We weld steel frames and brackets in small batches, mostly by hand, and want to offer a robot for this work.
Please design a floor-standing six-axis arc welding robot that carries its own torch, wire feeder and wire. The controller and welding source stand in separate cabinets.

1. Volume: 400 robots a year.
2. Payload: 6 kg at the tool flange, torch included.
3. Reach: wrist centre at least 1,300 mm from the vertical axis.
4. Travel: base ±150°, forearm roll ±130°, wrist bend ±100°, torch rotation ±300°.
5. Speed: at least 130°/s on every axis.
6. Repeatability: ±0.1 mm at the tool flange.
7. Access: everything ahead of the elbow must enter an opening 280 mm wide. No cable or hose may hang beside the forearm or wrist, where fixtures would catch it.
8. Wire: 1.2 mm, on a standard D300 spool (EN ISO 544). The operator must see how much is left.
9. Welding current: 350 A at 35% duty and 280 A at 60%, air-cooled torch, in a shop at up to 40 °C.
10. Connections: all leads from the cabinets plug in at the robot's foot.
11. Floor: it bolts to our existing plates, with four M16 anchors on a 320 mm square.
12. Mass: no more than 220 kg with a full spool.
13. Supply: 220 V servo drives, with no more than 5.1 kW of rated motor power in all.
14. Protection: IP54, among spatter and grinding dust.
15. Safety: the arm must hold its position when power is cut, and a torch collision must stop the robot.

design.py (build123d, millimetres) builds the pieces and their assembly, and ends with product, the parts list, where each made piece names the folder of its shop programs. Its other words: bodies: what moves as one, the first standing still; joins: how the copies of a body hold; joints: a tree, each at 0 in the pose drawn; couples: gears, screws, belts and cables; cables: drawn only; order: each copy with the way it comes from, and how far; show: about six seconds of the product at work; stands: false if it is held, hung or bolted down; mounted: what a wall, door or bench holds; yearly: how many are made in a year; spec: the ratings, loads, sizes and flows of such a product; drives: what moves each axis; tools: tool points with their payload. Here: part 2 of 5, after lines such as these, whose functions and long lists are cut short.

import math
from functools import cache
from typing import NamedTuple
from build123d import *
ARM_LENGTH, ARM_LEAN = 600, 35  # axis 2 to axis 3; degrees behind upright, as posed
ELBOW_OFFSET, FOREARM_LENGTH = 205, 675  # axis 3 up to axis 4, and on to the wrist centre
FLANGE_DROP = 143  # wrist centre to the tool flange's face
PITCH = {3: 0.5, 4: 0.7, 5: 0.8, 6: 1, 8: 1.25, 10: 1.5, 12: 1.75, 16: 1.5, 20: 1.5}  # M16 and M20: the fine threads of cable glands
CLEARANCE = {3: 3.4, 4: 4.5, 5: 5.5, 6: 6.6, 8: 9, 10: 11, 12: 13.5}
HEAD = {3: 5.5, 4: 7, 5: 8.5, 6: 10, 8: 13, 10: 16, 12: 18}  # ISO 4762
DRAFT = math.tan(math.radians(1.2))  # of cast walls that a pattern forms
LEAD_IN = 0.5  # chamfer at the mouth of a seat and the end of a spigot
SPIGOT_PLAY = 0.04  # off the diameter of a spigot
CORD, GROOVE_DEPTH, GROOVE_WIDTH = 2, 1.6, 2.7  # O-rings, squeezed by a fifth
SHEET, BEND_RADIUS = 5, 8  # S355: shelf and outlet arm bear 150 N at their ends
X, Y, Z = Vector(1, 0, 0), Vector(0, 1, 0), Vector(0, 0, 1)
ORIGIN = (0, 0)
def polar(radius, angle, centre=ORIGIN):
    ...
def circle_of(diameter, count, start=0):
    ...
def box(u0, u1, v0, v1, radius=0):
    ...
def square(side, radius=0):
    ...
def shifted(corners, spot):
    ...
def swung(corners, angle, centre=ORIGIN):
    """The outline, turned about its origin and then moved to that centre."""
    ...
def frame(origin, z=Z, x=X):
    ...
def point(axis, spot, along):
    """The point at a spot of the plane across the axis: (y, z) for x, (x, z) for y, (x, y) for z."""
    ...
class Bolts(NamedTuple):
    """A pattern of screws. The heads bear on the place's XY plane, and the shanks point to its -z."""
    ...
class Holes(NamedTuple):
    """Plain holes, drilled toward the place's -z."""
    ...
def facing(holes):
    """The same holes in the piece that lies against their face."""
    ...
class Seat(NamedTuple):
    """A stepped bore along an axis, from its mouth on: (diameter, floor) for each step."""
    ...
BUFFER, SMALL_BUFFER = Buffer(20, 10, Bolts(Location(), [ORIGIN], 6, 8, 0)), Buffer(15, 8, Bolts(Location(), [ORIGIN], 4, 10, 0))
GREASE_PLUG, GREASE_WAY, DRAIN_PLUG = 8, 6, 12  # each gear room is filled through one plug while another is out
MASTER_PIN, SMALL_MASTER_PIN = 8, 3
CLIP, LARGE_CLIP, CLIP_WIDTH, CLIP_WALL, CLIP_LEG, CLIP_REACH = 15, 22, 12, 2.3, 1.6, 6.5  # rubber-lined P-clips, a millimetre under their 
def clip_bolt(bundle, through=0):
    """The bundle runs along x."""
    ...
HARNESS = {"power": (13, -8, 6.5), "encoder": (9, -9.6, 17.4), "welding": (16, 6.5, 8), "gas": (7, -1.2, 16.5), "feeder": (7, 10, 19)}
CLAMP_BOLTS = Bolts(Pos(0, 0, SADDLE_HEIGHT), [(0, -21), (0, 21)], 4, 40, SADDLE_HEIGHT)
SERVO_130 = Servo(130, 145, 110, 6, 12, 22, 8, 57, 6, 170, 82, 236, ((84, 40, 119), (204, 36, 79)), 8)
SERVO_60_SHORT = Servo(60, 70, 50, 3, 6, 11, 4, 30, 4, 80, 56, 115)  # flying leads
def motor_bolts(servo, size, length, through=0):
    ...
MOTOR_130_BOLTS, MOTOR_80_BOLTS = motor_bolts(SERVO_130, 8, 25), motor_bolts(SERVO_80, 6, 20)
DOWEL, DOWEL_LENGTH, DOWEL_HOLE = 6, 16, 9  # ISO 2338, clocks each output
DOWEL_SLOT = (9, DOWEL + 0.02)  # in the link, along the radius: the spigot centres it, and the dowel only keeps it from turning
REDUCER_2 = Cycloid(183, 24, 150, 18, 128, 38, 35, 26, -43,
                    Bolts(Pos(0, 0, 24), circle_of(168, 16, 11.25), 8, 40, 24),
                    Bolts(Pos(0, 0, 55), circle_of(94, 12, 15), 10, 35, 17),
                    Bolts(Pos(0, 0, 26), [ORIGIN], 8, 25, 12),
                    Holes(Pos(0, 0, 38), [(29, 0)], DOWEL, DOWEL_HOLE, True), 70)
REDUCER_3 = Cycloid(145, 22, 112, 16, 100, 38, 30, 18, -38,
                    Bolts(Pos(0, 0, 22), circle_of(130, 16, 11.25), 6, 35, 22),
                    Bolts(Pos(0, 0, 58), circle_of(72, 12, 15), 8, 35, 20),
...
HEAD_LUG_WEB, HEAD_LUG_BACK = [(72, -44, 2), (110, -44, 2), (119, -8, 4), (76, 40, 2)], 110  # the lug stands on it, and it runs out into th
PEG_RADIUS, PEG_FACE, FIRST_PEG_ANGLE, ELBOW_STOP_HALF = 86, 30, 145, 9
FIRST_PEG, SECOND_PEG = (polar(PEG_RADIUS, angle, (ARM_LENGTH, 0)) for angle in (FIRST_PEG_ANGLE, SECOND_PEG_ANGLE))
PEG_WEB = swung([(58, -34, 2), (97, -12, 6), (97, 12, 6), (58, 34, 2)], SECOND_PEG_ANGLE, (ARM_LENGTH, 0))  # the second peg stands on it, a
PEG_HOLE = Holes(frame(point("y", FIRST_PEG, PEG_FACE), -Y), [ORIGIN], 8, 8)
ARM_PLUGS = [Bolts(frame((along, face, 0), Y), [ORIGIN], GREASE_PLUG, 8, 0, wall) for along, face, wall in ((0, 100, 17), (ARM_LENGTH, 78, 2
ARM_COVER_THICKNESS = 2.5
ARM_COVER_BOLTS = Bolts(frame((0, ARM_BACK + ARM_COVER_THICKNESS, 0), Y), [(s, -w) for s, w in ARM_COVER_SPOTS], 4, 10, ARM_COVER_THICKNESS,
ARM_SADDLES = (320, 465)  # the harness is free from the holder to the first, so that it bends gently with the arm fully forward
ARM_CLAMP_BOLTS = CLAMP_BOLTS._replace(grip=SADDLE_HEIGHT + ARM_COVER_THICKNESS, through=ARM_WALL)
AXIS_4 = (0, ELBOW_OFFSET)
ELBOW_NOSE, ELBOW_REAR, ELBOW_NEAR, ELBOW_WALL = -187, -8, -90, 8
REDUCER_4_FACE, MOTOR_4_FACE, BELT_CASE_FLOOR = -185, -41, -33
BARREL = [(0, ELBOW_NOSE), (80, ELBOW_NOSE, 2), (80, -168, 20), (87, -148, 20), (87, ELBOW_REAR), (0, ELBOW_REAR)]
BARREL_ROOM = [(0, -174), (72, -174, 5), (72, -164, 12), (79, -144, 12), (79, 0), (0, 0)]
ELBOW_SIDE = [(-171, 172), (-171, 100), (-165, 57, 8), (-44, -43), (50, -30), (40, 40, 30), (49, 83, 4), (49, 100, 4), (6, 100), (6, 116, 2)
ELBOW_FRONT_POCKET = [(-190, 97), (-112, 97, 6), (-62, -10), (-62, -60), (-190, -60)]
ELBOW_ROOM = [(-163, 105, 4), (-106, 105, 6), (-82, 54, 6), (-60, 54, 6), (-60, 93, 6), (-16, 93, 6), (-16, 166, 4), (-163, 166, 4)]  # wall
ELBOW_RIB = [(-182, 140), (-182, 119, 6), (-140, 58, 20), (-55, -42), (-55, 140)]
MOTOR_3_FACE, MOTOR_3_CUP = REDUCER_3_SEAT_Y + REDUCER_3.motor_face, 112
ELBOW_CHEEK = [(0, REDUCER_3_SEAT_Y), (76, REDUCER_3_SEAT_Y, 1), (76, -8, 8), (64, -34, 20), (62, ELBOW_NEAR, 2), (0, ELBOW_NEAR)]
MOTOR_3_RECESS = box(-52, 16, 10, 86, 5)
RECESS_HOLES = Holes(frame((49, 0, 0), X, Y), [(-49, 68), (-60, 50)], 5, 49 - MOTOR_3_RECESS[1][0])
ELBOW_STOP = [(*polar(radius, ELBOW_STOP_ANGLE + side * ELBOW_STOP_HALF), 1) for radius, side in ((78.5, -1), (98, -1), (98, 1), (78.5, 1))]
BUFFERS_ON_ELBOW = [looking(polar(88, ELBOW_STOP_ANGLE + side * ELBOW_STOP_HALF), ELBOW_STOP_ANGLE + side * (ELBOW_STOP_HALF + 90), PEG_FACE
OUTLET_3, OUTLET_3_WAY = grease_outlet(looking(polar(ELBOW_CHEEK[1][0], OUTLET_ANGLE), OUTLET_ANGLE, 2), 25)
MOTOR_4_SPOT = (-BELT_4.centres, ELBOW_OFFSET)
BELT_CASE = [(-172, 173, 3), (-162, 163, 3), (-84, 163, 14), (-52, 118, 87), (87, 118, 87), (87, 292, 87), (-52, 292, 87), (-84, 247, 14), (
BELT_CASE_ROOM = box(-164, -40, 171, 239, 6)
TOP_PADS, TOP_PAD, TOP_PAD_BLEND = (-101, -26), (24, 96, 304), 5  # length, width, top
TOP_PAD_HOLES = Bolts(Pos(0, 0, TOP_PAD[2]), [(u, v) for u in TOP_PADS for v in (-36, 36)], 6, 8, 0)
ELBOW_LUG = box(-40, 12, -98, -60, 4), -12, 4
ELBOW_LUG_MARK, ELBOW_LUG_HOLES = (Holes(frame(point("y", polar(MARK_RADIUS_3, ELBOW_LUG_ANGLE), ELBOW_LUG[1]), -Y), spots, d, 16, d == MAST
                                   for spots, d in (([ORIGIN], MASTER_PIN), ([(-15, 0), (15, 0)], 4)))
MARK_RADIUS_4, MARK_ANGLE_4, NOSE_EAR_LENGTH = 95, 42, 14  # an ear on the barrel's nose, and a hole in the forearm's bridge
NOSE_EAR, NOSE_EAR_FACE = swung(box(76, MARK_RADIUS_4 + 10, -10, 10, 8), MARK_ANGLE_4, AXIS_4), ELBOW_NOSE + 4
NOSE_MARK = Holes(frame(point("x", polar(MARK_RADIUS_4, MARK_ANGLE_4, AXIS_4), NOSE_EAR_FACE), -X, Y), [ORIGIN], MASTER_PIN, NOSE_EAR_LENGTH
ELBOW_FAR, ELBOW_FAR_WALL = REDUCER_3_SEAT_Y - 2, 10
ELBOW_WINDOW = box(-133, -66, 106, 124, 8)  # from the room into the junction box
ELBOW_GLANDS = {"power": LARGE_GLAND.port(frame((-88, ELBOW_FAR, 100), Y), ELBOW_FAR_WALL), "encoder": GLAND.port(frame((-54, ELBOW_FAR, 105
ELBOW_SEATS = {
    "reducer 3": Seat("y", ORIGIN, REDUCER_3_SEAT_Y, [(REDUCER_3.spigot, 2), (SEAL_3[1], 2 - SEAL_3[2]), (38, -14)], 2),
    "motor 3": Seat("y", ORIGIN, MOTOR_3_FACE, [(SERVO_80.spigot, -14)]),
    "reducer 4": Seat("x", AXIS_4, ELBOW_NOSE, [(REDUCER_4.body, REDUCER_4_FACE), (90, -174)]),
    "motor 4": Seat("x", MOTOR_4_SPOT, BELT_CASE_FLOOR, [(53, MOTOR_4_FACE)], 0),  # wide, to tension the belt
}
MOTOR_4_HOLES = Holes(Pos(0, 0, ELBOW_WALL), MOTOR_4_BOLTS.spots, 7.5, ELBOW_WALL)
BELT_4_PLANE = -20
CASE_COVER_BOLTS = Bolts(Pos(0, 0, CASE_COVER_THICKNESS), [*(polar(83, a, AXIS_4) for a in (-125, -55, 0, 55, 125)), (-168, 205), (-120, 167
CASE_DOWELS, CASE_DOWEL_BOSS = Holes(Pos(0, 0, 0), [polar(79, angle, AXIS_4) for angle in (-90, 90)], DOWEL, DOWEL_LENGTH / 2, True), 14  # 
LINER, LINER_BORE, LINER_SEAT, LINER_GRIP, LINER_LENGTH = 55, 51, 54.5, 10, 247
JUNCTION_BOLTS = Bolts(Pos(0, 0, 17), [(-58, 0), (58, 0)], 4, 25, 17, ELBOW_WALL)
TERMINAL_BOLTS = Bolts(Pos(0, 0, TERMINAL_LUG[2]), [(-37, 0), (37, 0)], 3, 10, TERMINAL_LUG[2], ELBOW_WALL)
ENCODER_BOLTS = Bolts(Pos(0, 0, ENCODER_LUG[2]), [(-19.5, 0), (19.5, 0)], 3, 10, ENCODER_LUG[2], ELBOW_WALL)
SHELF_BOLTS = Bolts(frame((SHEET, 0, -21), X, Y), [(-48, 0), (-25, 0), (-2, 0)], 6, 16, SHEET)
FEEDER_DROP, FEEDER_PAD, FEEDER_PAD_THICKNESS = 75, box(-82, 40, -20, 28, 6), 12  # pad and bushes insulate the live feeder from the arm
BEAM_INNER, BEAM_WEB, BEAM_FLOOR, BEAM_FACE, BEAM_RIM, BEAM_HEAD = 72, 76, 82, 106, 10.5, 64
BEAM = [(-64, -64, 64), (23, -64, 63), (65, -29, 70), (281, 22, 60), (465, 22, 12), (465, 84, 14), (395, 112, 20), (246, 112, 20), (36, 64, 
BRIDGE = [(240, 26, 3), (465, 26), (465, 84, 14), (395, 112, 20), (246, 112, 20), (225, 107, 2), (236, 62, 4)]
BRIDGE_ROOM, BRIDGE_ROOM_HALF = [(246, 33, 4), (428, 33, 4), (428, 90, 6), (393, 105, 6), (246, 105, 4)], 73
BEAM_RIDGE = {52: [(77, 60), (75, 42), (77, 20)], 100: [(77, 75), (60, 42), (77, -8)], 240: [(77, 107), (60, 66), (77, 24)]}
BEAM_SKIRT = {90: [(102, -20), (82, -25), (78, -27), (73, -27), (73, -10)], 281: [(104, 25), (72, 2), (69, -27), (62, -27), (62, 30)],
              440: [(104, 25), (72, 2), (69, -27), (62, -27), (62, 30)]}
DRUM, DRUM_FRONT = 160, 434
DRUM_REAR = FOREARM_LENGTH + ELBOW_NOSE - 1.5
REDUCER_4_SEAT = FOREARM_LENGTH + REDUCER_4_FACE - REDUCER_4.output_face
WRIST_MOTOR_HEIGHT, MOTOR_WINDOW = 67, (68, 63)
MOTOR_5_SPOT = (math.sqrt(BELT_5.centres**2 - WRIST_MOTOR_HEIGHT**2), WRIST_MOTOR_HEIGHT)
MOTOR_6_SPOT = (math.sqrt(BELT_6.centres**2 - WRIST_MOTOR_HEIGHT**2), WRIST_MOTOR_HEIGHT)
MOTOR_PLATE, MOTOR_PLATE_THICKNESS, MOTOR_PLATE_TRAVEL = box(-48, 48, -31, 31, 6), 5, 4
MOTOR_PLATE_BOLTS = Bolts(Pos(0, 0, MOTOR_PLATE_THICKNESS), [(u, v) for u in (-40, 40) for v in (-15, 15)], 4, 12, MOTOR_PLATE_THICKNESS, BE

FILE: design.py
WRIST_MOTOR_BOLTS = motor_bolts(SERVO_60_SHORT, 4, 12, MOTOR_PLATE_THICKNESS)
BRIDGE_CABLE_WAY, BRIDGE_LEADS, WRIST_LEAD = box(388, 418, -27, -9, 8), [(397, -18), (409, -18)], 8  # a grommet in it grips the leads of motors 5 and 6
BRIDGE_MARK = Holes(frame(point("x", polar(MARK_RADIUS_4, MARK_ANGLE_4), BRIDGE[1][0]), X, Y), [ORIGIN], MASTER_PIN, 14, True)
CARRIER_SPIGOT, CARRIER_FLANGE, CARRIER_BORE, CARRIER_PILOT, REDUCER_5_FACE = 82, (104, 5), 36, 4, 76
CARRIER_BOLTS = Bolts(Pos(0, 0, CARRIER_FLANGE[1]), circle_of(94, 8), 4, 12, CARRIER_FLANGE[1], BEAM_FLOOR - BEAM_INNER)
RETAINER = (60, 84, 2)
RETAINER_BOLTS = Bolts(Pos(0, 0, RETAINER[2]), circle_of(75, 4, 45), 3, 8, RETAINER[2], BEAM_FLOOR - BEAM_INNER)
FOREARM_SEATS = {
    "reducer 4": Seat("x", ORIGIN, DRUM_REAR, [(REDUCER_4.outside, REDUCER_4_SEAT), (LINER_SEAT, REDUCER_4_SEAT - LINER_GRIP), (LINER_BORE, DRUM_FRONT)], 2),
    "carrier": Seat("y", ORIGIN, BEAM_FLOOR, [(CARRIER_SPIGOT, BEAM_INNER)]),
    "bearing": Seat("y", ORIGIN, -BEAM_FLOOR, [(BEARING_6810[1] + BEARING_SLIP, -BEAM_INNER)]),  # the outer ring floats: reducer 5 alone holds the wrist along its axis
}
COVER_STEPS = [(0, 0), (9, 0.5), (16, 7)]  # height and inset of the cover's outside
COVER_ROOM_STEPS = [(0, 5), (7.5, 5.4), (12, 9)]
COVER_SPOTS = [(-58, -12), (32, 59), (265, 107), (458, 77), (457, 30), (281, 26), (56, -29)]
COVER_BOSS, COVER_LAND = 11, 5
COVER_NOTCH, COVER_NOTCH_ANGLES = [(-4.8, -4, 4), (16, -8, 2), (16, 8, 2), (-4.8, 4, 4)], (192, 98, 90, 35, -45, -84, -55)
ZERO_FACE, ZERO_MIDDLE, ZERO_PAD, ZERO_THICKNESS, ZERO_PIN = -66, 79, box(-6, 10, -9, 9, 3), 2, -13  # the plate reaches over the wrist's ear, and a pin lies in its notch
ZERO_NOTCH = SMALL_MASTER_PIN / 2 + 0.05
ZERO_PLATE = [(-15, -8, 1), (9, -8, 7), (9, 8, 7), (-15, 8, 1), (-15, ZERO_NOTCH, 0), (ZERO_PIN + 2, ZERO_NOTCH, 0), (ZERO_PIN + 2, -ZERO_NOTCH, 0), (-15, -ZERO_NOTCH, 0)]
ZERO_BOLT = Bolts(Pos(0, 0, ZERO_THICKNESS), [ORIGIN], 3, 6, ZERO_THICKNESS)
ZERO_DOWEL = (2, 6)  # it keeps the plate from turning
ZERO_DOWEL_HOLE = Holes(Pos(0, 0, 0), [(5.5, 0)], ZERO_DOWEL[0], ZERO_DOWEL[1] - ZERO_THICKNESS + 0.5, True)

# ---------------------------------------------------------------- Wrist, about the wrist centre
WRIST_BARREL, WRIST_TOP, WRIST_FACE, WRIST_HALF = 120, -72, -120, 70
WRIST_SEAM, WRIST_RING = (-108, 1, 0.5), (60, 1)  # height, width and depth of the seam; the raised ring round the torch cable
TOWER_SPOT = (0, -(PINION_6.radius + RING_GEAR.radius))
TOWER, TOWER_TOP, TOWER_BORE, TRUNNION_BOSS = 46, 38, 30, 54
REDUCER_5_SEAT = REDUCER_5_FACE - REDUCER_5.output_face
EAR = [(0, 31), (25, 31, 2), (25, 35), (43, 35, 3), (43, 42, 1), (47, 44, 2), (47, 57, 2), (55, 58, 3), (55, WRIST_HALF), (0, WRIST_HALF)]
EAR_LEG = [(-27, -76), (27, -76), (27, -62, 20), (36, -20), (-36, -20), (-27, -62, 20)], 38, 54
PINION_6_TOP, LOWER_BEARING = -86, -84
WRIST_SEATS = {
    "reducer 6": Seat("z", ORIGIN, WRIST_FACE, [(R6_BODY, -96), (75, -81), (SEAL_6[1], -81 + SEAL_6[2]), (44, WRIST_TOP + WRIST_RING[1])], 3),
    "pinion": Seat("z", TOWER_SPOT, WRIST_FACE, [(2 * (PINION_6.radius + 2 * PINION_6.module), LOWER_BEARING), (BEARING_6800[1] + BEARING_SLIP, LOWER_BEARING + BEARING_6800[2])], 2),
    "tower": Seat("z", TOWER_SPOT, TOWER_TOP, [(TOWER_BORE, -MITRE_BACK), (BEARING_6800[1] + BEARING_SLIP, -MITRE_BACK - BEARING_6800[2])], 2),
    "trunnion": Seat("y", ORIGIN, -WRIST_HALF, [(TOWER_BORE, TOWER_SPOT[1])]),
    "reducer 5": Seat("y", ORIGIN, WRIST_HALF, [(REDUCER_5.outside, REDUCER_5_SEAT)]),
}
SHAFT_WAY = 15  # between a shaft's two bearings
WRIST_PLUGS = [*(Bolts(Rot(0, 0, angle) * frame((WRIST_BARREL / 2, 0, -88), X, Y), [ORIGIN], GREASE_PLUG, 8, 0, 23) for angle in (-20, 120)),
               Bolts(frame((TOWER / 2, TOWER_SPOT[1], -14), X, Y), [ORIGIN], GREASE_PLUG, 8, 0, 9)]  # two for the ring gear and reducer 6, and the mitre gears' outlet
TOWER_CAP = (36, 2, 6)  # rim, its thickness, length of the plug
CAP_PLUG = Bolts(Pos(0, 0, TOWER_CAP[1]), [ORIGIN], GREASE_PLUG, 8, 0, TOWER_CAP[1] + TOWER_CAP[2])  # the mitre gears' inlet, and the thread for a puller
MARK_ANGLE_6 = 150
WRIST_MARKS = [Holes(frame((0, ZERO_MIDDLE + ZERO_PIN, -EAR[-2][0]), -Z), [ORIGIN], SMALL_MASTER_PIN, 6, True),
               Holes(Rot(0, 0, MARK_ANGLE_6) * frame((WRIST_BARREL / 2, 0, WRIST_FACE + 5), X, Y), [ORIGIN], SMALL_MASTER_PIN, 5, True)]
TRUNNION_SPIGOT, TRUNNION_COLLAR, TRUNNION_NOSE, TRUNNION_LENGTH = 5, (54, 4), (49, 12), 23
TRUNNION_BOLTS = Bolts(Pos(0, 0, 16), circle_of(39, 4, 45), 3, 25, 16)
SHAFT_COLLAR, BEVEL_PULLEY_SEAT, JOURNAL_LENGTH = (12.5, 2.5), (8, PULLEY_LENGTH), 6  # only the bearing at the collar is pressed on
END_FLOAT = 0.15  # at the collar: the end screw clamps the mitre gear to its shoulder and leaves the bearings free
KEY, KEY_LENGTH, KEY_DEPTH, KEY_MIDDLE = 2, 8, 1.2, 15.8  # DIN 6885, in each mitre gear and the bevel shaft's pulley
WASHER_3, WASHER_8 = (3.2, 9, 0.8), (8.4, 30, 3)
MITRE_BOLT = Bolts(Pos(0, 0, WASHER_3[2] - MITRE_FRONT), [ORIGIN], 3, 6, WASHER_3[2] + 0.3)
PINION_1_BOLT = Bolts(Pos(0, 0, PINION_1_LENGTH + SERVO_130.shoulder + WASHER_8[2]), [ORIGIN], 8, 20, PINION_1_LENGTH + SERVO_130.shoulder + WASHER_8[2] - SERVO_130.shaft_end)

# The tool flange: its face on z = 0, looking toward +z
FLANGE, FLANGE_BORE, FLANGE_TUBE, FLANGE_LENGTH, FLANGE_RECESS = 90, 36, 40, 72, (46, 5)
FLANGE_THICKNESS = FLANGE_DROP + WRIST_FACE - R6_OUTPUT_FACE
FLANGE_BOLTS = Bolts(Pos(0, 0, -4.5), circle_of(72, 6, 15), 4, 10, FLANGE_THICKNESS - 4.5)
TOOL_BOLTS = Bolts(Pos(0, 0, 5), circle_of(72, 6, 45), 5, 12, 5, FLANGE_THICKNESS)
FLANGE_MARK = Holes(Rot(0, 0, -MARK_ANGLE_6) * frame((FLANGE / 2, 0, -FLANGE_THICKNESS / 2), X, Y), [ORIGIN], SMALL_MASTER_PIN, 4, True)
TOOL_DOWEL = Holes(frame((0, 0, 0)), [(28.5, 0)], 3.98, FLANGE_THICKNESS, True)
TOOL_PIN = (4, 12, 5)  # diameter, length, and how far it stands out of the face
SLEEVE_BORE, SLEEVE_LENGTH, SLEEVE_COLLAR = 30, FLANGE_LENGTH - FLANGE_RECESS[1], (44, 2)  # lines the flange's bore for the torch cable; the torch shuts its collar in

# ---------------------------------------------------------------- Torch, from the tool flange toward +z
INSULATOR, INSULATOR_BORE = (100, 14), 30  # the insulating flange; no screw reaches through it
MOUNT = [(42, INSULATOR[1]), (42, 21), (41.5, 21.5), (42, 22), (42, 29, 2), (54, 46, 3), (54, 80, 3), (26, 81), (26, 87), (30, 88), (30, 94, 1), (27, 95), (27, 119, 2)]
MOUNT_BOLTS = Bolts(Pos(0, 0, INSULATOR[1] + 9), circle_of(72, 6, 15), 5, 16, 9)  # they hold the sensor's base only
MOUNT_SPIGOT = 2.5
NECK, NECK_SOCKET, NECK_STRAIGHT, NECK_BEND, NECK_ANGLE, NECK_RUN = 18, 100, 168, 110, 22, 14
NECK_TURN = 15  # about axis 6, in its mount
NECK_CLAMP = (26, 124, 142)
NOZZLE, NOZZLE_MOUTH, NOZZLE_LENGTH, STICK_OUT = 21, 17, 92, 12

# ---------------------------------------------------------------- Wire spool, from the post's outer face toward +z
SPOOL_SPOT, POST_ANGLE, POST, POST_LENGTH, POST_HEAD = (98, 482), 73, (45, 20), 262, 24
POST_BOLTS = Bolts(Pos(0, 0, 0), [(-222, 0), (-194, 0)], 8, 30, POST[1], 14)
SPINDLE_BOLT = Bolts(frame((0, 0, -POST[1]), -Z), [ORIGIN], 12, 40, POST[1] + SHEET)
OUTLET_BOLT = Bolts(Pos(0, 0, SHEET), [(-32, 0)], 6, 12, SHEET)  # it keeps the outlet arm from turning
SPINDLE, SPINDLE_COLLAR, SPINDLE_SHOULDER, HUB_FLOAT = 20, 40, 30, 0.4
SPOOL, SPOOL_WIDTH, SPOOL_BORE, SPOOL_BACK, SPOOL_BARREL, SPOOL_RECESS, COIL = 298, 100, 50.5, 38, 190, (152, 30), 244  # EN ISO 544 D300: 100 to 103 wide
DRIVE_PIN = (44.5, 9.5)  # for the standard's 10 mm hole
DRIVE_PIN_ANGLE, SPOOL_RIBS = 200, (1.5, 3)  # thickness and number
HUB, HUB_BORE, HUB_WEB, HUB_THREAD, HUB_END, HUB_NUT = 50, 36, 100, 120, 156, (78, 18, 15)  # the nut's corners, height and thread
SPINDLE_END = HUB_WEB + HUB_FLOAT
KEEPER_WASHER, KEEPER_NUT = (8.4, 24, 2), (13, 4)  # ISO 7093 and ISO 4035: they keep the hub on, however the drag is set
FRICTION_WASHER, DRAG_SPRING = (24.5, 35, 2), (34, 3.5, 28, 39)  # outside, wire, fitted and free length: 200 N
HUB_WASHER, DRAG_NUT = (8.4, 35, 3), (13, 6.8, 9.2)  # the ISO 7040 nut sets the drag, with 5 mm to go either way
SPRING_END = HUB_WEB + FRICTION_WASHER[2] + DRAG_SPRING[2]
DRAG_STUD = Bolts(Pos(0, 0, SPINDLE_END + 49), [ORIGIN], 8, 65, 49)
GUARD_SPACER, GUARD_BACK_BORE, GUARD_BACK_THICKNESS, GLUE_LINE = (5.3, 12, 20), 114, 5, 0.1  # the clear back stands off the outlet arm, round the hub's flange
GUARD_RADIUS, GUARD_THICKNESS, GUARD_SPAN, GUARD_ARC = 172, 2, (SHEET + GUARD_SPACER[2], 155), (45, 300)
GUARD_BOLTS = Bolts(Pos(0, 0, GUARD_SPAN[0] + GUARD_BACK_THICKNESS), circle_of(138, 3, POST_ANGLE), 5, 30, GUARD_SPACER[2] + GUARD_BACK_THICKNESS, SHEET)

# The outlet arm runs out behind the spool and is folded forward beside it. In its own frame the fold faces +x.
OUTLET_TURN, OUTLET_REACH, OUTLET_DROP, OUTLET_WIDTH, OUTLET_END, OUTLET_CORNER = 35, 234, 50, 68, 148, 8
OUTLET_SLANT, OUTLET_ROOT = math.tan(math.radians(9)), 20  # beyond its root, the folded end slants downward
OUTLET_HUB, OUTLET_KNEE = 156, 205
OUTLET_EDGES = (-OUTLET_DROP - OUTLET_WIDTH / 2, -OUTLET_DROP + OUTLET_WIDTH / 2)
OUTLET_TONGUE = [(edge - OUTLET_SLANT * max(z - OUTLET_ROOT, 0), z, radius) for edge, way in zip(OUTLET_EDGES, (1, -1)) for z, radius in ((0, 0), (OUTLET_ROOT, 0), (OUTLET_END, OUTLET_CORNER))[::way]]
PORT_HEIGHT, CONDUIT_FITTING, FUNNEL, FUNNEL_THREAD = 109, (24, 40, 4), 54, 9  # the fitting's flats, height and way
CONDUIT_PORT = Bolts(Location(), [ORIGIN], 12, 14, 0, SHEET)
OUTLET_CORNER_HOLES = Holes(Location(), [(28, 28), (-28, -28)], 4.5, SHEET)

# ---------------------------------------------------------------- Where the links stand, and what sits where on each
ARM_AT = Pos(point("y", AXIS_2, 0)) * Rot(0, ARM_LEAN - 90, 0)
ELBOW_AT = Pos(point("y", polar(ARM_LENGTH, 90 - ARM_LEAN, AXIS_2), 0))
WRIST_AT = ELBOW_AT * Pos(-FOREARM_LENGTH, 0, ELBOW_OFFSET)

# on base and turret
REDUCER_1_AT = Pos(0, 0, BASE_DECK)
CENTRE_GEAR_AT = REDUCER_1_AT * Pos(0, 0, R1_INPUT_FACE) * Rot(0, 0, MOTOR_1_ANGLE)
CABLE_TUBE_AT = Pos(0, 0, BASE_DECK_UNDER - CABLE_TUBE_FLANGE[1])
TUBE_BUSHES_AT = [CABLE_TUBE_AT * Rot(180, 0, 0), CABLE_TUBE_AT * Pos(0, 0, CABLE_TUBE_LENGTH)]
BASE_CLAMP_AT, BASE_CLIP_AT = frame((CLAMP_RIB_MIDDLE, 0, CLAMP_RIB_FACE), -Z, -X), frame((CLAMP_RIB_MIDDLE, -40, CLAMP_RIB_FACE), -Z)
BOTTOM_AT = Pos(0, 0, BOTTOM_LEVEL - BOTTOM_THICKNESS)
STOP_AT = Pos(STOP_MIDDLE, 0, BOX_TOP)
PLATE_AT = frame((BOX_REAR, 0, 0), X, Y)
BOARD_ON_PLATE = frame((-10, 97, -SPACER[1]), -Z, -Y)
BATTERY_ON_PLATE = frame((16, 97, 0), -Z, -Y)
EARTH_ON_PLATE, EARTH_ON_BASE = frame((22, 42, 0), -Z, Y), frame((40, 30, BASE_DECK_UNDER), -Z)
POWER_ON_PLATE = Pos(*POWER_SPOT, PLATE_THICKNESS)
SOCKETS_ON_PLATE = {name: Pos(*spot, PLATE_THICKNESS) for name, spot in SOCKET_SPOTS.items()}
MOTOR_1_AT = frame((*MOTOR_1_SPOT, MOTOR_1_FACE), -Z)
ROTOR_1_AT = MOTOR_1_AT * Rot(0, 0, 180 - MOTOR_1_ANGLE + 180 / PINION_1.teeth)
REDUCER_2_AT = frame(point("y", AXIS_2, CHEEK_FAR), Y, -X)
MOTOR_2_AT = REDUCER_2_AT * Pos(0, 0, REDUCER_2.motor_face)
HOLDER_AT = frame((-137, 159, HARNESS_ARM[0][3][1]), Z, -X)
CLAMP_ON_HOLDER = Pos(0, 0, HOLDER_HEIGHT)
TWIST_AT = Rot(0, 0, TWIST_ANGLE)
BRACKET_AT = TWIST_AT * Pos(TWIST_REACH + HOLDER_LENGTH / 2, 0, PEDESTAL_TOP)
CRADLE_ON_BRACKET = Pos(0, 0, BRACKET_HEIGHT)
CRADLE_AT = BRACKET_AT * CRADLE_ON_BRACKET
SPOOL_AT = frame(point("y", SPOOL_SPOT, TRAY[0][1] - POST[1]), -Y)
POST_AT = SPOOL_AT * Rot(0, 0, POST_ANGLE)
PORT_ON_OUTLET = Rot(0, 0, OUTLET_TURN) * frame((OUTLET_REACH, -OUTLET_DROP - OUTLET_SLANT * (PORT_HEIGHT - OUTLET_ROOT), PORT_HEIGHT), X, Z)

# on the upper arm
OUTPUT_2_ON_ARM = frame((0, CHEEK_FAR, 0), Y)
OUTPUT_3_ON_ARM = frame((ARM_LENGTH, REDUCER_3_SEAT_Y, 0), Y)
COVER_ON_ARM = frame((0, ARM_BACK + ARM_COVER_THICKNESS, 0), -Y)
CLAMPS_ON_ARM = [frame((along, ARM_BACK + ARM_COVER_THICKNESS, HARNESS["power"][1]), Y) for along in ARM_SADDLES]

# on the elbow
REDUCER_3_ON_ELBOW = frame((0, REDUCER_3_SEAT_Y, 0), Y, -Z)
MOTOR_3_ON_ELBOW = REDUCER_3_ON_ELBOW * Pos(0, 0, REDUCER_3.motor_face)
REDUCER_4_ON_ELBOW = frame(point("x", AXIS_4, REDUCER_4_FACE), -X, Y)
DRIVE_TUBE_ON_ELBOW = frame(point("x", AXIS_4, REDUCER_4_FACE - R4_INPUT_FACE), X, Y)
MOTOR_4_ON_ELBOW = frame(point("x", MOTOR_4_SPOT, MOTOR_4_FACE), X, -Y)
BELT_4_ON_ELBOW = frame(point("x", MOTOR_4_SPOT, BELT_4_PLANE), X, Y)
CASE_COVER_ON_ELBOW = frame((ELBOW_REAR, 0, 0), X, Y)
JUNCTION_ON_ELBOW = frame((-96, ELBOW_NEAR, 127), -Y)
TERMINALS_ON_ELBOW, ENCODERS_ON_ELBOW = JUNCTION_ON_ELBOW * Pos(6, 6), JUNCTION_ON_ELBOW * Pos(-45, 2) * Rot(0, 0, 90)
SHELF_ON_ELBOW = Pos(6, 10, ELBOW_OFFSET - FEEDER_DROP)
FEEDER_ON_SHELF, CLIP_ON_SHELF = Pos(190, -10, FEEDER_DROP), frame((52, 48, 0), Z, -Y)

# on the forearm and the wrist
REDUCER_4_ON_FOREARM = Pos(FOREARM_LENGTH, 0, -ELBOW_OFFSET) * REDUCER_4_ON_ELBOW
LINER_ON_FOREARM = frame((REDUCER_4_SEAT - LINER_GRIP, 0, 0), X, Y)
MOTOR_5_ON_FOREARM = frame(point("y", MOTOR_5_SPOT, BEAM_FLOOR), Y)
MOTOR_6_ON_FOREARM = frame(point("y", MOTOR_6_SPOT, -BEAM_FLOOR), -Y)
BELT_PLANE = BEAM_FLOOR + MOTOR_PLATE_THICKNESS + 1 + PULLEY_MIDDLE
BELT_5_ON_FOREARM = frame(point("y", MOTOR_5_SPOT, BELT_PLANE), Y, -point("y", MOTOR_5_SPOT, 0))

BELT_6_ON_FOREARM = frame(point("y", MOTOR_6_SPOT, -BELT_PLANE), -Y, -point("y", MOTOR_6_SPOT, 0))
CARRIER_ON_FOREARM = frame((0, BEAM_FLOOR, 0), Y)
RETAINER_ON_FOREARM = frame((0, -BEAM_FLOOR, 0), -Y)
COVERS_ON_FOREARM = {side: frame((0, side * BEAM_FACE, 0), side * Y) for side in (-1, 1)}
ZERO_ON_FOREARM = frame((ZERO_FACE, ZERO_MIDDLE, 0), -X, Y)
BRIDGE_FLOOR = BRIDGE[0][1], BRIDGE_ROOM[0][1]
REDUCER_5_ON_WRIST = frame((0, REDUCER_5_FACE, 0), -Y)
TRUNNION_ON_WRIST = frame((0, -WRIST_HALF, 0), -Y)
BEVEL_SHAFT_ON_WRIST = frame((*TOWER_SPOT, 0), Y, -Z) * Rot(0, 0, 180 / MITRE.teeth)  # the mitre gears' apex
PINION_SHAFT_ON_WRIST = frame((*TOWER_SPOT, 0), Z, Y)
REDUCER_6_ON_WRIST = frame((0, 0, WRIST_FACE), -Z)
RING_GEAR_ON_WRIST = frame((0, 0, WRIST_FACE - R6_INPUT_FACE), Z, -Y) * Rot(0, 0, 180 / RING_GEAR.teeth)
FLANGE_ON_WRIST = frame((0, 0, -FLANGE_DROP), -Z)
NECK_ON_FLANGE = Rot(0, 0, NECK_TURN)
NOZZLE_ON_FLANGE = NECK_ON_FLANGE * Pos(NECK_BEND, 0, NECK_STRAIGHT) * Rot(0, NECK_ANGLE, 0) * Pos(-NECK_BEND, 0, NECK_RUN)


def cover_bolts(side):
    return Bolts(Pos(0, 0, COVER_LAND), [(u, -side * v) for u, v in COVER_SPOTS], 4, 12, COVER_LAND)


# ================================================================ Features
CUT, COMMON = Mode.SUBTRACT, Mode.INTERSECT
AXES = {"x": X, "y": Y, "z": Z}
PLANES = {"x": Plane.YZ, "y": Plane.XZ, "z": Plane.XY}


def outline(corners):
    """Lines (start, None, end) and arcs (start, middle, end) round corners (u, v) or (u, v, radius)."""
    turns = []
    for k, corner in enumerate(corners):
        here, radius = Vector(corner[:2]), corner[2] if len(corner) > 2 else 0
        back, on = ((Vector(corners[(k + step) % len(corners)][:2]) - here).normalized() for step in (-1, 1))
        half = math.radians(back.get_angle(on)) / 2
        reach = radius / math.tan(half)
        middle = here + (back + on).normalized() * radius * (1 / math.sin(half) - 1) if radius else None
        turns.append((here + back * reach, middle, here + on * reach))
    edges = []
    for turn, following in zip(turns, turns[1:] + turns[:1]):
        if turn[1] is not None:
            edges.append(turn)
        if (following[0] - turn[2]).length > 1e-6:
            edges.append((turn[2], None, following[0]))
    return edges


def inset(corners, distance):
    """The anticlockwise outline, moved inward."""
    moved = []
    for k, (u, v, radius) in enumerate(corners):
        here = Vector(u, v)
        coming, going = (here - Vector(corners[k - 1][:2])).normalized(), (Vector(corners[(k + 1) % len(corners)][:2]) - here).normalized()
        shift = Z.cross(coming + going) * distance / (1 + coming.dot(going))
        moved.append((u + shift.X, v + shift.Y, radius - math.copysign(1, coming.cross(going).Z) * distance))
    return moved


def across(axis, along):
    return Plane(AXES[axis] * along, x_dir=PLANES[axis].x_dir, z_dir=PLANES[axis].z_dir)


def sketch(plane, corners):
    with BuildSketch(plane) as shape:
        with BuildLine():
            for start, middle, end in outline(corners):
                Line(start, end) if middle is None else ThreePointArc(start, middle, end)
        make_face()
    return shape.sketch


def prism(axis, corners, start, end, mode=Mode.ADD, edge=0):
    """Extrudes an outline along an axis; edge rounds the rims of both ends."""
    with BuildPart() as body:
        extrude(sketch(across(axis, start), corners), amount=end - start, dir=AXES[axis])
        if edge:
            ends = body.faces().filter_by(Axis((0, 0, 0), AXES[axis]))
            fillet([rim for face in ends for rim in face.edges()], edge)
    add(body.part, mode=mode)


def turned(profile, axis="z", centre=ORIGIN, mode=Mode.ADD):
    """Revolves corners (radius, along) about an axis."""
    outward = Y if axis == "x" else X
    origin = point(axis, centre, 0)
    revolve(sketch(Plane(origin, x_dir=outward, z_dir=outward.cross(AXES[axis])), profile), Axis(origin, AXES[axis]), mode=mode)


def disc(diameter, start, end, axis="z", centre=ORIGIN, mode=Mode.ADD, bore=0, edge=0):
    turned([(bore / 2, start), (diameter / 2, start, edge), (diameter / 2, end, edge), (bore / 2, end)], axis, centre, mode)


def lofted(axis, sections, mode=Mode.ADD):
    """A ruled body through {along: corners}."""
    loft([sketch(across(axis, along), corners) for along, corners in sections.items()], ruled=True, mode=mode)


def drafted(axis, corners, start, parting, end, mode=Mode.ADD):
    """An anticlockwise outline, widest at the parting, with draft toward both ends."""
    lofted(axis, {along: inset(corners, DRAFT * abs(along - parting)) for along in (start, parting, end)}, mode)


def seat_profile(seat):
    way = math.copysign(1, seat.steps[0][1] - seat.mouth)
    profile, mouth = [(0, seat.mouth)], seat.mouth
    for k, (diameter, floor) in enumerate(seat.steps):
        profile += [(diameter / 2 + LEAD_IN, mouth), (diameter / 2, mouth + way * LEAD_IN)] if k < seat.lead_ins else [(diameter / 2, mouth)]
        profile.append((diameter / 2, floor))
        mouth = floor
    return profile + [(0, mouth)]


def bore(*seats):
    for seat in seats:
        turned(seat_profile(seat), seat.axis, seat.centre, CUT)


def cut_at(places, profile):
    with BuildPart() as tool:
        turned(profile)
    add([place * tool.part.solid() for place in places], mode=CUT)


def drill(*patterns):
    for holes in patterns:
        radius = holes.diameter / 2
        cut_at(holes.places(), [(0, 0), (radius, 0), (radius, -holes.depth), (0, -holes.depth - 0.6 * radius * holes.pointed)])


def dowel_slots(*patterns):
    length, width = DOWEL_SLOT
    with BuildPart() as tool:
        prism("z", box(-length / 2, length / 2, -width / 2, width / 2, width / 2), -DOWEL_HOLE, 0)
    add([place * tool.part.solid() for holes in patterns for place in holes.places()], mode=CUT)


def clearance(bolts):
    return Holes(bolts.place, bolts.spots, CLEARANCE[bolts.size], bolts.grip)


def counterbore(bolts, depth):
    return Holes(bolts.place * Pos(0, 0, depth), bolts.spots, HEAD[bolts.size] + 1, depth)


def tap(*patterns):
    """Threads at their major diameter; a blind one ends in the tap drill's hole and point."""
    for bolts in patterns:
        major, minor = bolts.size / 2, round(bolts.size - PITCH[bolts.size], 1) / 2
        top, thread, floor = -bolts.grip, -bolts.grip - bolts.thread_depth, -bolts.grip - bolts.drill_depth
        end = [(0, thread)] if bolts.through else [(minor, thread), (minor, floor), (0, floor - 0.6 * minor)]
        cut_at(bolts.places(), [(0, top), (major, top), (major, thread), *end])


def ring_groove(bore_of_ring, face, way):
    """The groove of an O-ring in a face; way points into the metal."""
    disc(bore_of_ring + 2 * GROOVE_WIDTH, face, face + way * GROOVE_DEPTH, mode=CUT, bore=bore_of_ring)


def involute_teeth(gear):
    """Corners of a 20 degree spur gear's outline, with a tooth on +x: four on each flank."""
    base = gear.radius * math.cos(math.radians(20))

    def half_tooth(radius):
        pressure = math.acos(min(base / radius, 1))
        involute = math.tan(pressure) - pressure
        return math.degrees((math.pi / 2 - gear.backlash) / gear.teeth + math.tan(math.radians(20)) - math.radians(20) - involute)

    root, tip = gear.radius - 1.25 * gear.module, gear.radius + gear.module
    start = max(base, root + 0.25 * gear.module)
    return [(radius, half_tooth(radius)) for radius in (root, start, (start + tip) / 2, tip)]


def spur_teeth(gear, start):
    flank = involute_teeth(gear)
    step = 360 / gear.teeth
    with BuildSketch(Plane.XY.offset(start)) as wheel:
        with BuildLine():
            for k in range(gear.teeth):
                rising, falling = ([polar(radius, k * step + side * angle) for radius, angle in flank] for side in (-1, 1))
                for side in (rising, falling):
                    Line(side[0], side[1])
                    ThreePointArc(*side[1:])
                Line(rising[-1], falling[-1])
                Line(falling[0], polar(flank[0][0], (k + 1) * step - flank[0][1]))
        make_face()
    extrude(wheel.sketch, amount=gear.width, dir=Z)


# ================================================================ Castings: first as cast, then with seats and holes
BASE_TAPS = [CABLE_TUBE_BOLTS.on(CABLE_TUBE_AT), STOP_BOLTS.on(STOP_AT), PLATE_BOLTS.on(PLATE_AT), BASE_EARTH_BOLT.on(EARTH_ON_BASE), CLAMP_BOLTS.on(BASE_CLAMP_AT),
             clip_bolt(CLIP).on(BASE_CLIP_AT), BASE_DRAIN, BOTTOM_BOLTS.on(BOTTOM_AT)]
BASE_HOLES = [ANCHOR_HOLES, FLOOR_DOWELS, clearance(R1_OUTPUT_BOLTS).on(REDUCER_1_AT), STOP_DOWELS.on(STOP_AT), POWER_RELIEFS.on(PLATE_AT)]
BASE_SLOT = facing(R1_DOWEL).on(REDUCER_1_AT)


@cache
def base_casting():
    with BuildPart() as foot:
        drafted("z", FOOT_PLAN, 0, BASE_PARTING, 70)
        prism("y", FOOT_SIDE, -60, 60, COMMON)
        drafted("z", FOOT_HOLLOW, FOOT_HEIGHT, 70, 70, CUT)
    with BuildPart() as base:
        prism("y", BOX_SIDE, -BOX_HALF, BOX_HALF, edge=5)
        prism("y", HOOD_SIDE, -HOOD_HALF, HOOD_HALF, edge=4)
        for side in (-1, 1):
            prism("z", [(u, side * v, radius) for u, v, radius in BOX_BLEND[0]], *BOX_BLEND[1:])
        add([Rot(0, 0, 45 + 90 * k) * foot.part for k in range(4)])
        disc(2 * 162, 14, BASE_HEIGHT, mode=CUT)
        disc(2 * 155, 0, 14, mode=CUT)
        prism("y", BOX_ROOM, BOX_WALL - BOX_HALF, BOX_HALF - BOX_WALL, CUT, 4)
        turned(BASE_WALL)
        drafted("z", *DATUM_PAD)
        prism("y", HOOD_ROOM, BOX_WALL - HOOD_HALF + 4, HOOD_HALF - BOX_WALL - 4, CUT)
        prism("x", BOX_PASSAGE, 125, 180, CUT)
        prism("x", BOX_WINDOW, BOX_REAR - 2 * BOX_WALL, BOX_REAR, CUT)
        prism("z", *CLAMP_RIB)
        prism("z", *DRAIN_RIB)
    return base.part


def make_base():
    with BuildPart() as base:
        add(base_casting())
        bore(BASE_SEAT, TUBE_RING_SEAT, *ANCHOR_SEATS, *BOTTOM_SEATS)
        drill(DECK_DRAINS, *BASE_HOLES, *BASE_DRAIN_WAYS)
        dowel_slots(BASE_SLOT)
        tap(*BASE_TAPS)
    return base.part


TURRET_TAPS = [R1_CASE_BOLTS.on(REDUCER_1_AT), MOTOR_130_BOLTS.on(MOTOR_1_AT), MOTOR_130_BOLTS.on(MOTOR_2_AT), REDUCER_2.case_bolts.on(REDUCER_2_AT),
               POST_BOLTS.on(POST_AT), HOLDER_BOLTS.on(HOLDER_AT), BRACKET_BOLTS.on(BRACKET_AT), RIM_LUG_HOLES, OUTLET_2, *(BUFFER.stud.on(place) for place in BUFFERS_ON_TURRET)]


@cache
def turret_casting():
    with BuildPart() as turret:
        lofted("z", PEDESTAL)
        prism("y", box(AXIS_2[0], 0, PEDESTAL_TOP, PEDESTAL_NECK), 2 * PEDESTAL_NEAR, MOTOR_2_FACE, CUT)
        prism("x", *BUTTRESS)
        lofted("x", FRONT_POCKET, CUT)
        prism("z", TRAY, TRAY_FOOT, TRAY_TOP)
        prism("z", TRAY_ROOM, TURRET_DECK, TRAY_TOP, CUT)
        prism("z", TRAY_ROOM, TRAY_FOOT, TURRET_CEILING, CUT)
        lofted("z", PEDESTAL_ROOM, CUT)
        prism("y", CHEEK_WEB, 35, CHEEK_FAR)
        prism("x", *HARNESS_ARM, edge=3)
        prism("z", *STOP_LUG)
        prism("y", *RIM_LUG)
        prism("z", *TRAY_EAR)
        (u, v), rise = BACK_STOP_SPOT, BACK_STOP / 2 * math.tan(math.radians(BACK_STOP_SLOPE))
        post = [(u - BACK_STOP / 2 - 6, TURRET_CEILING), (u + BACK_STOP / 2 + 6, TURRET_CEILING), (u + BACK_STOP / 2, v + rise), (u - BACK_STOP / 2, v - rise)]
        prism("y", post, BACK_STOP_Y - BACK_STOP / 2, BACK_STOP_Y + BACK_STOP / 2)
        disc(2 * 160, TURRET_SKIRT, TURRET_CEILING + 4, mode=CUT)
        turned(TURRET_DRUM)
        disc(PINION_ROOM[0] + 20, PINION_ROOM[1] - 8, TURRET_DECK, centre=MOTOR_1_SPOT)
        disc(2 * 108, TURRET_SEAT_FACE, TURRET_CEILING - 6, mode=CUT)
        disc(PINION_ROOM[0], PINION_ROOM[1], TURRET_CEILING, centre=MOTOR_1_SPOT, mode=CUT)
        disc(2 * 100, TURRET_SEAT_FACE, TURRET_CEILING, mode=CUT)
        prism("z", shifted(square(MOTOR_1_PAD, 14), MOTOR_1_SPOT), TURRET_DECK, MOTOR_1_FACE)
        disc(TUBE_BOSS[0], TURRET_DECK, TUBE_BOSS[1])
        disc(CHEEK, MOTOR_2_FACE - 4, CHEEK_FAR, "y", AXIS_2, edge=2)
        prism("y", CUP_WALL, CHEEK_NEAR, MOTOR_2_FACE + 10, edge=2)
        prism("y", *TOP_LUG)
        lofted("z", TOP_LUG_FLARE)
        prism("y", swung(FORWARD_STOP_FOOT, FORWARD_STOP_ANGLE, AXIS_2), TOP_LUG[1], CHEEK_FAR - 1)
        prism("y", swung(FORWARD_STOP, FORWARD_STOP_ANGLE, AXIS_2), CHEEK_FAR - 1, FORWARD_STOP_FACE)
        prism("y", CUP, 2 * PEDESTAL_NEAR, MOTOR_2_FACE, CUT)
    return turret.part


def make_turret():
    with BuildPart() as turret:
        add(turret_casting())
        bore(*TURRET_SEATS.values())
        drill(TOP_LUG_MARK, TOP_LUG_HOLES, TRAY_MARK, TRAY_DRAINS, OUTLET_2_WAY)
        tap(TURRET_PLUGS, *TURRET_TAPS)
    return turret.part


ARM_TAPS = [ARM_COVER_BOLTS, *ARM_PLUGS, *(ARM_CLAMP_BOLTS.on(place) for place in CLAMPS_ON_ARM)]
ARM_OUTPUTS = ((REDUCER_2, OUTPUT_2_ON_ARM), (REDUCER_3, OUTPUT_3_ON_ARM))
ARM_HOLES = [clearance(reducer.output_bolts).on(place) for reducer, place in ARM_OUTPUTS]
ARM_SLOTS = [facing(reducer.dowel).on(place) for reducer, place in ARM_OUTPUTS]


def arm_outline(y):
    """Two round heads and the waisted shank between them, narrowed by the draft from the parting."""
    less = DRAFT * abs(y - ARM_HEAD_BACK)
    shoulder, elbow = ([polar(radius - less, angle, centre) for angle in angles] for radius, centre, angles in ARM_HEADS)
    with BuildSketch(across("y", y)) as shape:
        with BuildLine():
            ThreePointArc(*shoulder)
            Spline(shoulder[-1], *((u, v + less) for u, v in ARM_REAR), elbow[0], tangents=[polar(1, ARM_HEADS[0][2][-1] + 90), polar(1, ARM_HEADS[1][2][0] + 90)])
            ThreePointArc(*elbow)
            Spline(elbow[-1], *((u, v - less) for u, v in ARM_FRONT), shoulder[0], tangents=[polar(1, ARM_HEADS[1][2][-1] + 90), polar(1, ARM_HEADS[0][2][0] + 90)])
        make_face()
    return shape.sketch


@cache
def arm_body():
    with BuildPart() as arm:
        loft([arm_outline(y) for y in (ARM_AT_ELBOW - 5, ARM_HEAD_BACK, ARM_BACK + 5)], ruled=True)
        prism("z", ARM_SIDE, -110, 110, COMMON)
        fillet([edge for edge in arm.edges() if edge.bounding_box().max.Y < ARM_AT_SHOULDER + 0.1 and edge.bounding_box().size.X > 1], ARM_EDGE)
        for spot, face, root in ((ARM_BOSS_SPOT, SHOULDER_BOSS_FACE, ARM_AT_SHOULDER + 2), (FIRST_PEG, PEG_FACE, ARM_AT_ELBOW + 4), (SECOND_PEG, PEG_FACE, ARM_HEAD_BACK)):
            turned([(0, face), (ARM_BOSS / 2, face, 2), (ARM_BOSS / 2 + DRAFT * (root - face), root), (0, root)], "y", spot)
        drafted("y", *ARM_LUG, ARM_AT_ELBOW + 4, ARM_AT_ELBOW + 4)
        drafted("y", PEG_WEB, ARM_AT_ELBOW, ARM_HEAD_BACK, ARM_HEAD_BACK)
        eased = [(u - HEAD_LUG_EASED[1] * (k in (1, 2)), v, radius) for k, (u, v, radius) in enumerate(HEAD_LUG)]
        sections = {HEAD_LUG_FACE: eased, HEAD_LUG_FACE + HEAD_LUG_EASED[0]: HEAD_LUG, ARM_AT_SHOULDER + 2: HEAD_LUG}
        lofted("y", {y: swung(inset(corners, DRAFT * (ARM_HEAD_BACK - y)), HEAD_LUG_ANGLE) for y, corners in sections.items()})
        drafted("y", swung(HEAD_LUG_WEB, HEAD_LUG_ANGLE), ARM_AT_SHOULDER, ARM_HEAD_BACK, HEAD_LUG_BACK)
    return arm.part


@cache
def arm_casting():
    with BuildPart() as room:
        prism("y", ARM_ROOM, 0, ARM_BACK)
        prism("z", [(u, v + ARM_WALL, *radius) for u, v, *radius in ARM_SIDE[:4]] + [(u, v - ARM_WALL) for u, v in ARM_SIDE[4:]], -100, 100, COMMON)
        disc(ARM_LUG_BOSS[0], ARM_AT_ELBOW, ARM_LUG_BOSS[1], "y", ARM_LUG_SPOT, CUT)
        for spot in ARM_WINDOW_SPOTS:
            prism("y", shifted(ARM_WINDOW, spot), ARM_BACK - ARM_WALL, ARM_BACK)
    with BuildPart() as arm:
        add(arm_body())
        add(room.part, mode=CUT)
    return arm.part


def make_upper_arm():
    with BuildPart() as arm:
        add(arm_casting())
        bore(*ARM_SEATS.values())
        drill(*ARM_MARKS, ARM_LUG_HOLES, PEG_HOLE, *ARM_HOLES)
        dowel_slots(*ARM_SLOTS)
        tap(*ARM_TAPS)
    return arm.part

ELBOW_TAPS = [REDUCER_3.case_bolts.on(REDUCER_3_ON_ELBOW), MOTOR_80_BOLTS.on(MOTOR_3_ON_ELBOW), CASE_COVER_BOLTS.on(CASE_COVER_ON_ELBOW), TOP_PAD_HOLES,
              JUNCTION_BOLTS.on(JUNCTION_ON_ELBOW), TERMINAL_BOLTS.on(TERMINALS_ON_ELBOW), ENCODER_BOLTS.on(ENCODERS_ON_ELBOW), SHELF_BOLTS.on(SHELF_ON_ELBOW),
              *ELBOW_GLANDS.values(), OUTLET_3, *(BUFFER.stud.on(place) for place in BUFFERS_ON_ELBOW)]
REDUCER_4_HOLES = clearance(REDUCER_4.fixed_bolts).on(REDUCER_4_ON_ELBOW)
ELBOW_HOLES = [MOTOR_4_HOLES.on(MOTOR_4_ON_ELBOW), ELBOW_LUG_MARK, NOSE_MARK, RECESS_HOLES]


@cache
def elbow_casting():
    far = ELBOW_FAR
    with BuildPart() as barrel:
        turned(BARREL, "x", AXIS_4)
        prism("x", BELT_CASE, MOTOR_4_FACE, ELBOW_REAR)
        for along in TOP_PADS:
            prism("z", box(along - TOP_PAD[0] / 2, along + TOP_PAD[0] / 2, -TOP_PAD[1] / 2, TOP_PAD[1] / 2, 6), 268, TOP_PAD[2], edge=2)
        feet = barrel.edges().filter_by(lambda edge: abs(edge.center().X - TOP_PADS[0]) < TOP_PAD[0] and edge.center().Z > ELBOW_OFFSET + 50
                                        and all(abs(math.dist(tuple(edge @ share)[1:], AXIS_4) - BARREL[-2][0]) < 0.01 for share in (0, 0.5, 1)) and edge.length < 1.2 * TOP_PAD[1])
        fillet(feet, TOP_PAD_BLEND)
    with BuildPart() as elbow:
        prism("y", ELBOW_SIDE, ELBOW_NEAR, far)
        prism("y", ELBOW_FRONT_POCKET, ELBOW_NEAR + ELBOW_WALL, far + 1, CUT)
        prism("y", ELBOW_RIB, far - ELBOW_FAR_WALL, far)
        prism("y", ELBOW_ROOM, ELBOW_NEAR + ELBOW_WALL, far - ELBOW_FAR_WALL, CUT)
        prism("y", ELBOW_WINDOW, ELBOW_NEAR, ELBOW_NEAR + ELBOW_WALL, CUT)
        prism("y", ELBOW_STOP[0], far, ELBOW_STOP[1])
        turned(ELBOW_CHEEK, "y")
        prism("y", *ELBOW_LUG)
        disc(MOTOR_3_CUP, ELBOW_NEAR, MOTOR_3_FACE, "y", mode=CUT)
        prism("y", MOTOR_3_RECESS, ELBOW_NEAR, MOTOR_3_FACE, CUT)
        add(barrel.part)
        prism("x", NOSE_EAR, NOSE_EAR_FACE, NOSE_EAR_FACE + NOSE_EAR_LENGTH)
        turned(BARREL_ROOM, "x", AXIS_4, CUT)
        prism("x", BELT_CASE_ROOM, BELT_CASE_FLOOR, ELBOW_REAR, CUT)
        for spot in CASE_DOWELS.spots:
            disc(CASE_DOWEL_BOSS, BELT_CASE_FLOOR, ELBOW_REAR, "x", spot)
    return elbow.part


def make_elbow_housing():
    with BuildPart() as elbow:
        add(elbow_casting())
        bore(*ELBOW_SEATS.values())
        drill(REDUCER_4_HOLES, ELBOW_LUG_HOLES, CASE_DOWELS.on(CASE_COVER_ON_ELBOW), OUTLET_3_WAY, *ELBOW_HOLES)
        tap(*ELBOW_TAPS)
    return elbow.part


FOREARM_TAPS = [REDUCER_4.output_bolts.on(REDUCER_4_ON_FOREARM), CARRIER_BOLTS.on(CARRIER_ON_FOREARM), RETAINER_BOLTS.on(RETAINER_ON_FOREARM),
                MOTOR_PLATE_BOLTS._replace(spots=MOTOR_PLATE_BOLTS.spots[:2], through=0).on(MOTOR_5_ON_FOREARM),  # these two end in the bridge's front wall
                MOTOR_PLATE_BOLTS._replace(spots=MOTOR_PLATE_BOLTS.spots[2:]).on(MOTOR_5_ON_FOREARM), MOTOR_PLATE_BOLTS.on(MOTOR_6_ON_FOREARM), ZERO_BOLT.on(ZERO_ON_FOREARM),
                *(cover_bolts(side).on(place) for side, place in COVERS_ON_FOREARM.items())]
FOREARM_HOLES = [BRIDGE_MARK, ZERO_DOWEL_HOLE.on(ZERO_ON_FOREARM)]
# Four holes in each beam's floor face the other beam's motor window: through them the beam is screwed down for milling
CLAMPING_HOLES = {side: Holes(frame((along + side * 10, side * BEAM_FLOOR, WRIST_MOTOR_HEIGHT), side * Y), [(u, v) for u in (-14, 14) for v in (-22, 22)], CLEARANCE[6], BEAM_FLOOR - BRIDGE_ROOM_HALF)
                  for side, (along, _) in ((1, MOTOR_6_SPOT), (-1, MOTOR_5_SPOT))}


@cache
def forearm_casting():
    with BuildPart() as chamber:
        prism("y", inset(BEAM, BEAM_RIM), BEAM_FLOOR, BEAM_FACE)
        for spot in COVER_SPOTS:
            disc(COVER_BOSS, BEAM_FLOOR, BEAM_FACE, "y", spot, CUT)
    with BuildPart() as beam:
        prism("y", BEAM, BEAM_WEB, BEAM_FACE)
        disc(2 * BEAM_HEAD - 6, BEAM_INNER, BEAM_FLOOR, "y", edge=2)
        lofted("x", BEAM_RIDGE)
        lofted("x", BEAM_SKIRT)
        add(chamber.part, mode=CUT)
        mirror(about=Plane.XZ)
    with BuildPart() as forearm:
        add(beam.part)
        prism("y", BRIDGE, -BEAM_WEB, BEAM_WEB)
        disc(DRUM, DRUM_FRONT, DRUM_REAR, "x", edge=2)
        prism("y", BRIDGE_ROOM, -BRIDGE_ROOM_HALF, BRIDGE_ROOM_HALF, CUT)
        prism("z", BRIDGE_CABLE_WAY, 20, 40, CUT)
        for (u, v), side in ((MOTOR_5_SPOT, 1), (MOTOR_6_SPOT, -1)):
            window = box(u - MOTOR_WINDOW[0] / 2, u + MOTOR_WINDOW[0] / 2, v - MOTOR_WINDOW[1] / 2, v + MOTOR_WINDOW[1] / 2, 4)
            prism("y", window, side * (BRIDGE_ROOM_HALF - 1), side * BEAM_FLOOR, CUT)
        prism("x", shifted(ZERO_PAD, (ZERO_MIDDLE, 0)), ZERO_FACE, 6 - BEAM_HEAD)
    return forearm.part


def make_forearm():
    with BuildPart() as forearm:
        add(forearm_casting())
        bore(*FOREARM_SEATS.values())
        drill(*FOREARM_HOLES, *CLAMPING_HOLES.values())
        tap(*FOREARM_TAPS)
    return forearm.part


@cache
def cover_body(side):
    """The outside of the left (-1) or right (1) beam's belt cover, its joint face on z = 0, with a notch for each screw."""
    with BuildPart() as notch:
        drafted("z", COVER_NOTCH, COVER_LAND, 20, 20)
    with BuildPart() as cover:
        lofted("z", {height: inset(BEAM, step) for height, step in COVER_STEPS})
        add([Pos(*spot) * Rot(0, 0, angle) * notch.part for spot, angle in zip(COVER_SPOTS, COVER_NOTCH_ANGLES)], mode=CUT)
        if side > 0:
            mirror(about=Plane.XZ, mode=Mode.REPLACE)
    return cover.part


@cache
def cover_casting(side):
    with BuildPart() as room:
        lofted("z", {height: inset(BEAM, step) for height, step in COVER_ROOM_STEPS})
        for spot in COVER_SPOTS:
            turned([(0, 0), (8.5, 0), (9, 14), (0, 14)], "z", spot, CUT)
        if side > 0:
            mirror(about=Plane.XZ, mode=Mode.REPLACE)
    with BuildPart() as cover:
        add(cover_body(side))
        add(room.part, mode=CUT)
    return cover.part


def belt_cover(side):
    with BuildPart() as cover:
        add(cover_casting(side))
        drill(clearance(cover_bolts(side)))
    return cover.part


def make_left_belt_cover():
    return belt_cover(-1)


def make_right_belt_cover():
    return belt_cover(1)


WRIST_TAPS = [R6_CASE_BOLTS.on(REDUCER_6_ON_WRIST), REDUCER_5.output_bolts.on(REDUCER_5_ON_WRIST), TRUNNION_BOLTS.on(TRUNNION_ON_WRIST), *WRIST_PLUGS]
WRIST_SHAFT_WAY = Holes(Pos(0, 0, -MITRE_BACK), [TOWER_SPOT], SHAFT_WAY, -MITRE_BACK - LOWER_BEARING)


@cache
def wrist_casting():
    with BuildPart() as wrist:
        turned([(0, WRIST_FACE), (WRIST_BARREL / 2, WRIST_FACE), (WRIST_BARREL / 2, WRIST_TOP, 4), (0, WRIST_TOP)])
        disc(WRIST_BARREL + 2, WRIST_SEAM[0], WRIST_SEAM[0] + WRIST_SEAM[1], mode=CUT, bore=WRIST_BARREL - 2 * WRIST_SEAM[2])
        disc(WRIST_RING[0], WRIST_TOP, WRIST_TOP + WRIST_RING[1])
        turned([(0, WRIST_FACE), (TOWER / 2, WRIST_FACE), (TOWER / 2, TOWER_TOP, 2), (0, TOWER_TOP)], "z", TOWER_SPOT)
        disc(TRUNNION_BOSS, -WRIST_HALF, TOWER_SPOT[1] - 4, "y", edge=1)
        prism("y", *EAR_LEG)
        turned(EAR, "y")
    return wrist.part


def make_wrist_housing():
    with BuildPart() as wrist:
        add(wrist_casting())
        bore(*WRIST_SEATS.values())
        drill(WRIST_SHAFT_WAY, *WRIST_MARKS)
        tap(*WRIST_TAPS)
    return wrist.part


# ================================================================ Turned pieces: (radius, z) round each section
def spigot(diameter):
    return (diameter - SPIGOT_PLAY) / 2


def chamfered(profile, *corners, size=LEAD_IN):
    """The section with the corners of those numbers broken at 45 degrees."""
    broken = []
    for k, corner in enumerate(profile):
        here = Vector(corner)
        ends = [here + (Vector(profile[(k + step) % len(profile)]) - here).normalized() * size for step in (-1, 1)]
        broken += [(end.X, end.Y) for end in ends] if k in corners else [corner]
    return broken


CABLE_TUBE_SECTION = chamfered([(CABLE_TUBE_BORE / 2, 0), (CABLE_TUBE_FLANGE[0] / 2, 0), (CABLE_TUBE_FLANGE[0] / 2, CABLE_TUBE_FLANGE[1]), (spigot(CABLE_TUBE), CABLE_TUBE_FLANGE[1]),
                                (spigot(CABLE_TUBE), CABLE_TUBE_LENGTH), (CABLE_TUBE_BORE / 2, CABLE_TUBE_LENGTH)], 0, 1, 4, 5, size=0.8)
PINION_1_TEETH = PINION_1_LENGTH - PINION_1.width
PINION_1_SECTION = chamfered([(SERVO_130.shaft / 2, 0), (PINION_1_HUB / 2, 0), (PINION_1_HUB / 2, PINION_1_TEETH), (PINION_1.radius + PINION_1.module, PINION_1_TEETH),
                              (PINION_1.radius + PINION_1.module, PINION_1_LENGTH), (SERVO_130.shaft / 2, PINION_1_LENGTH)], 0, 1, 2, 4)
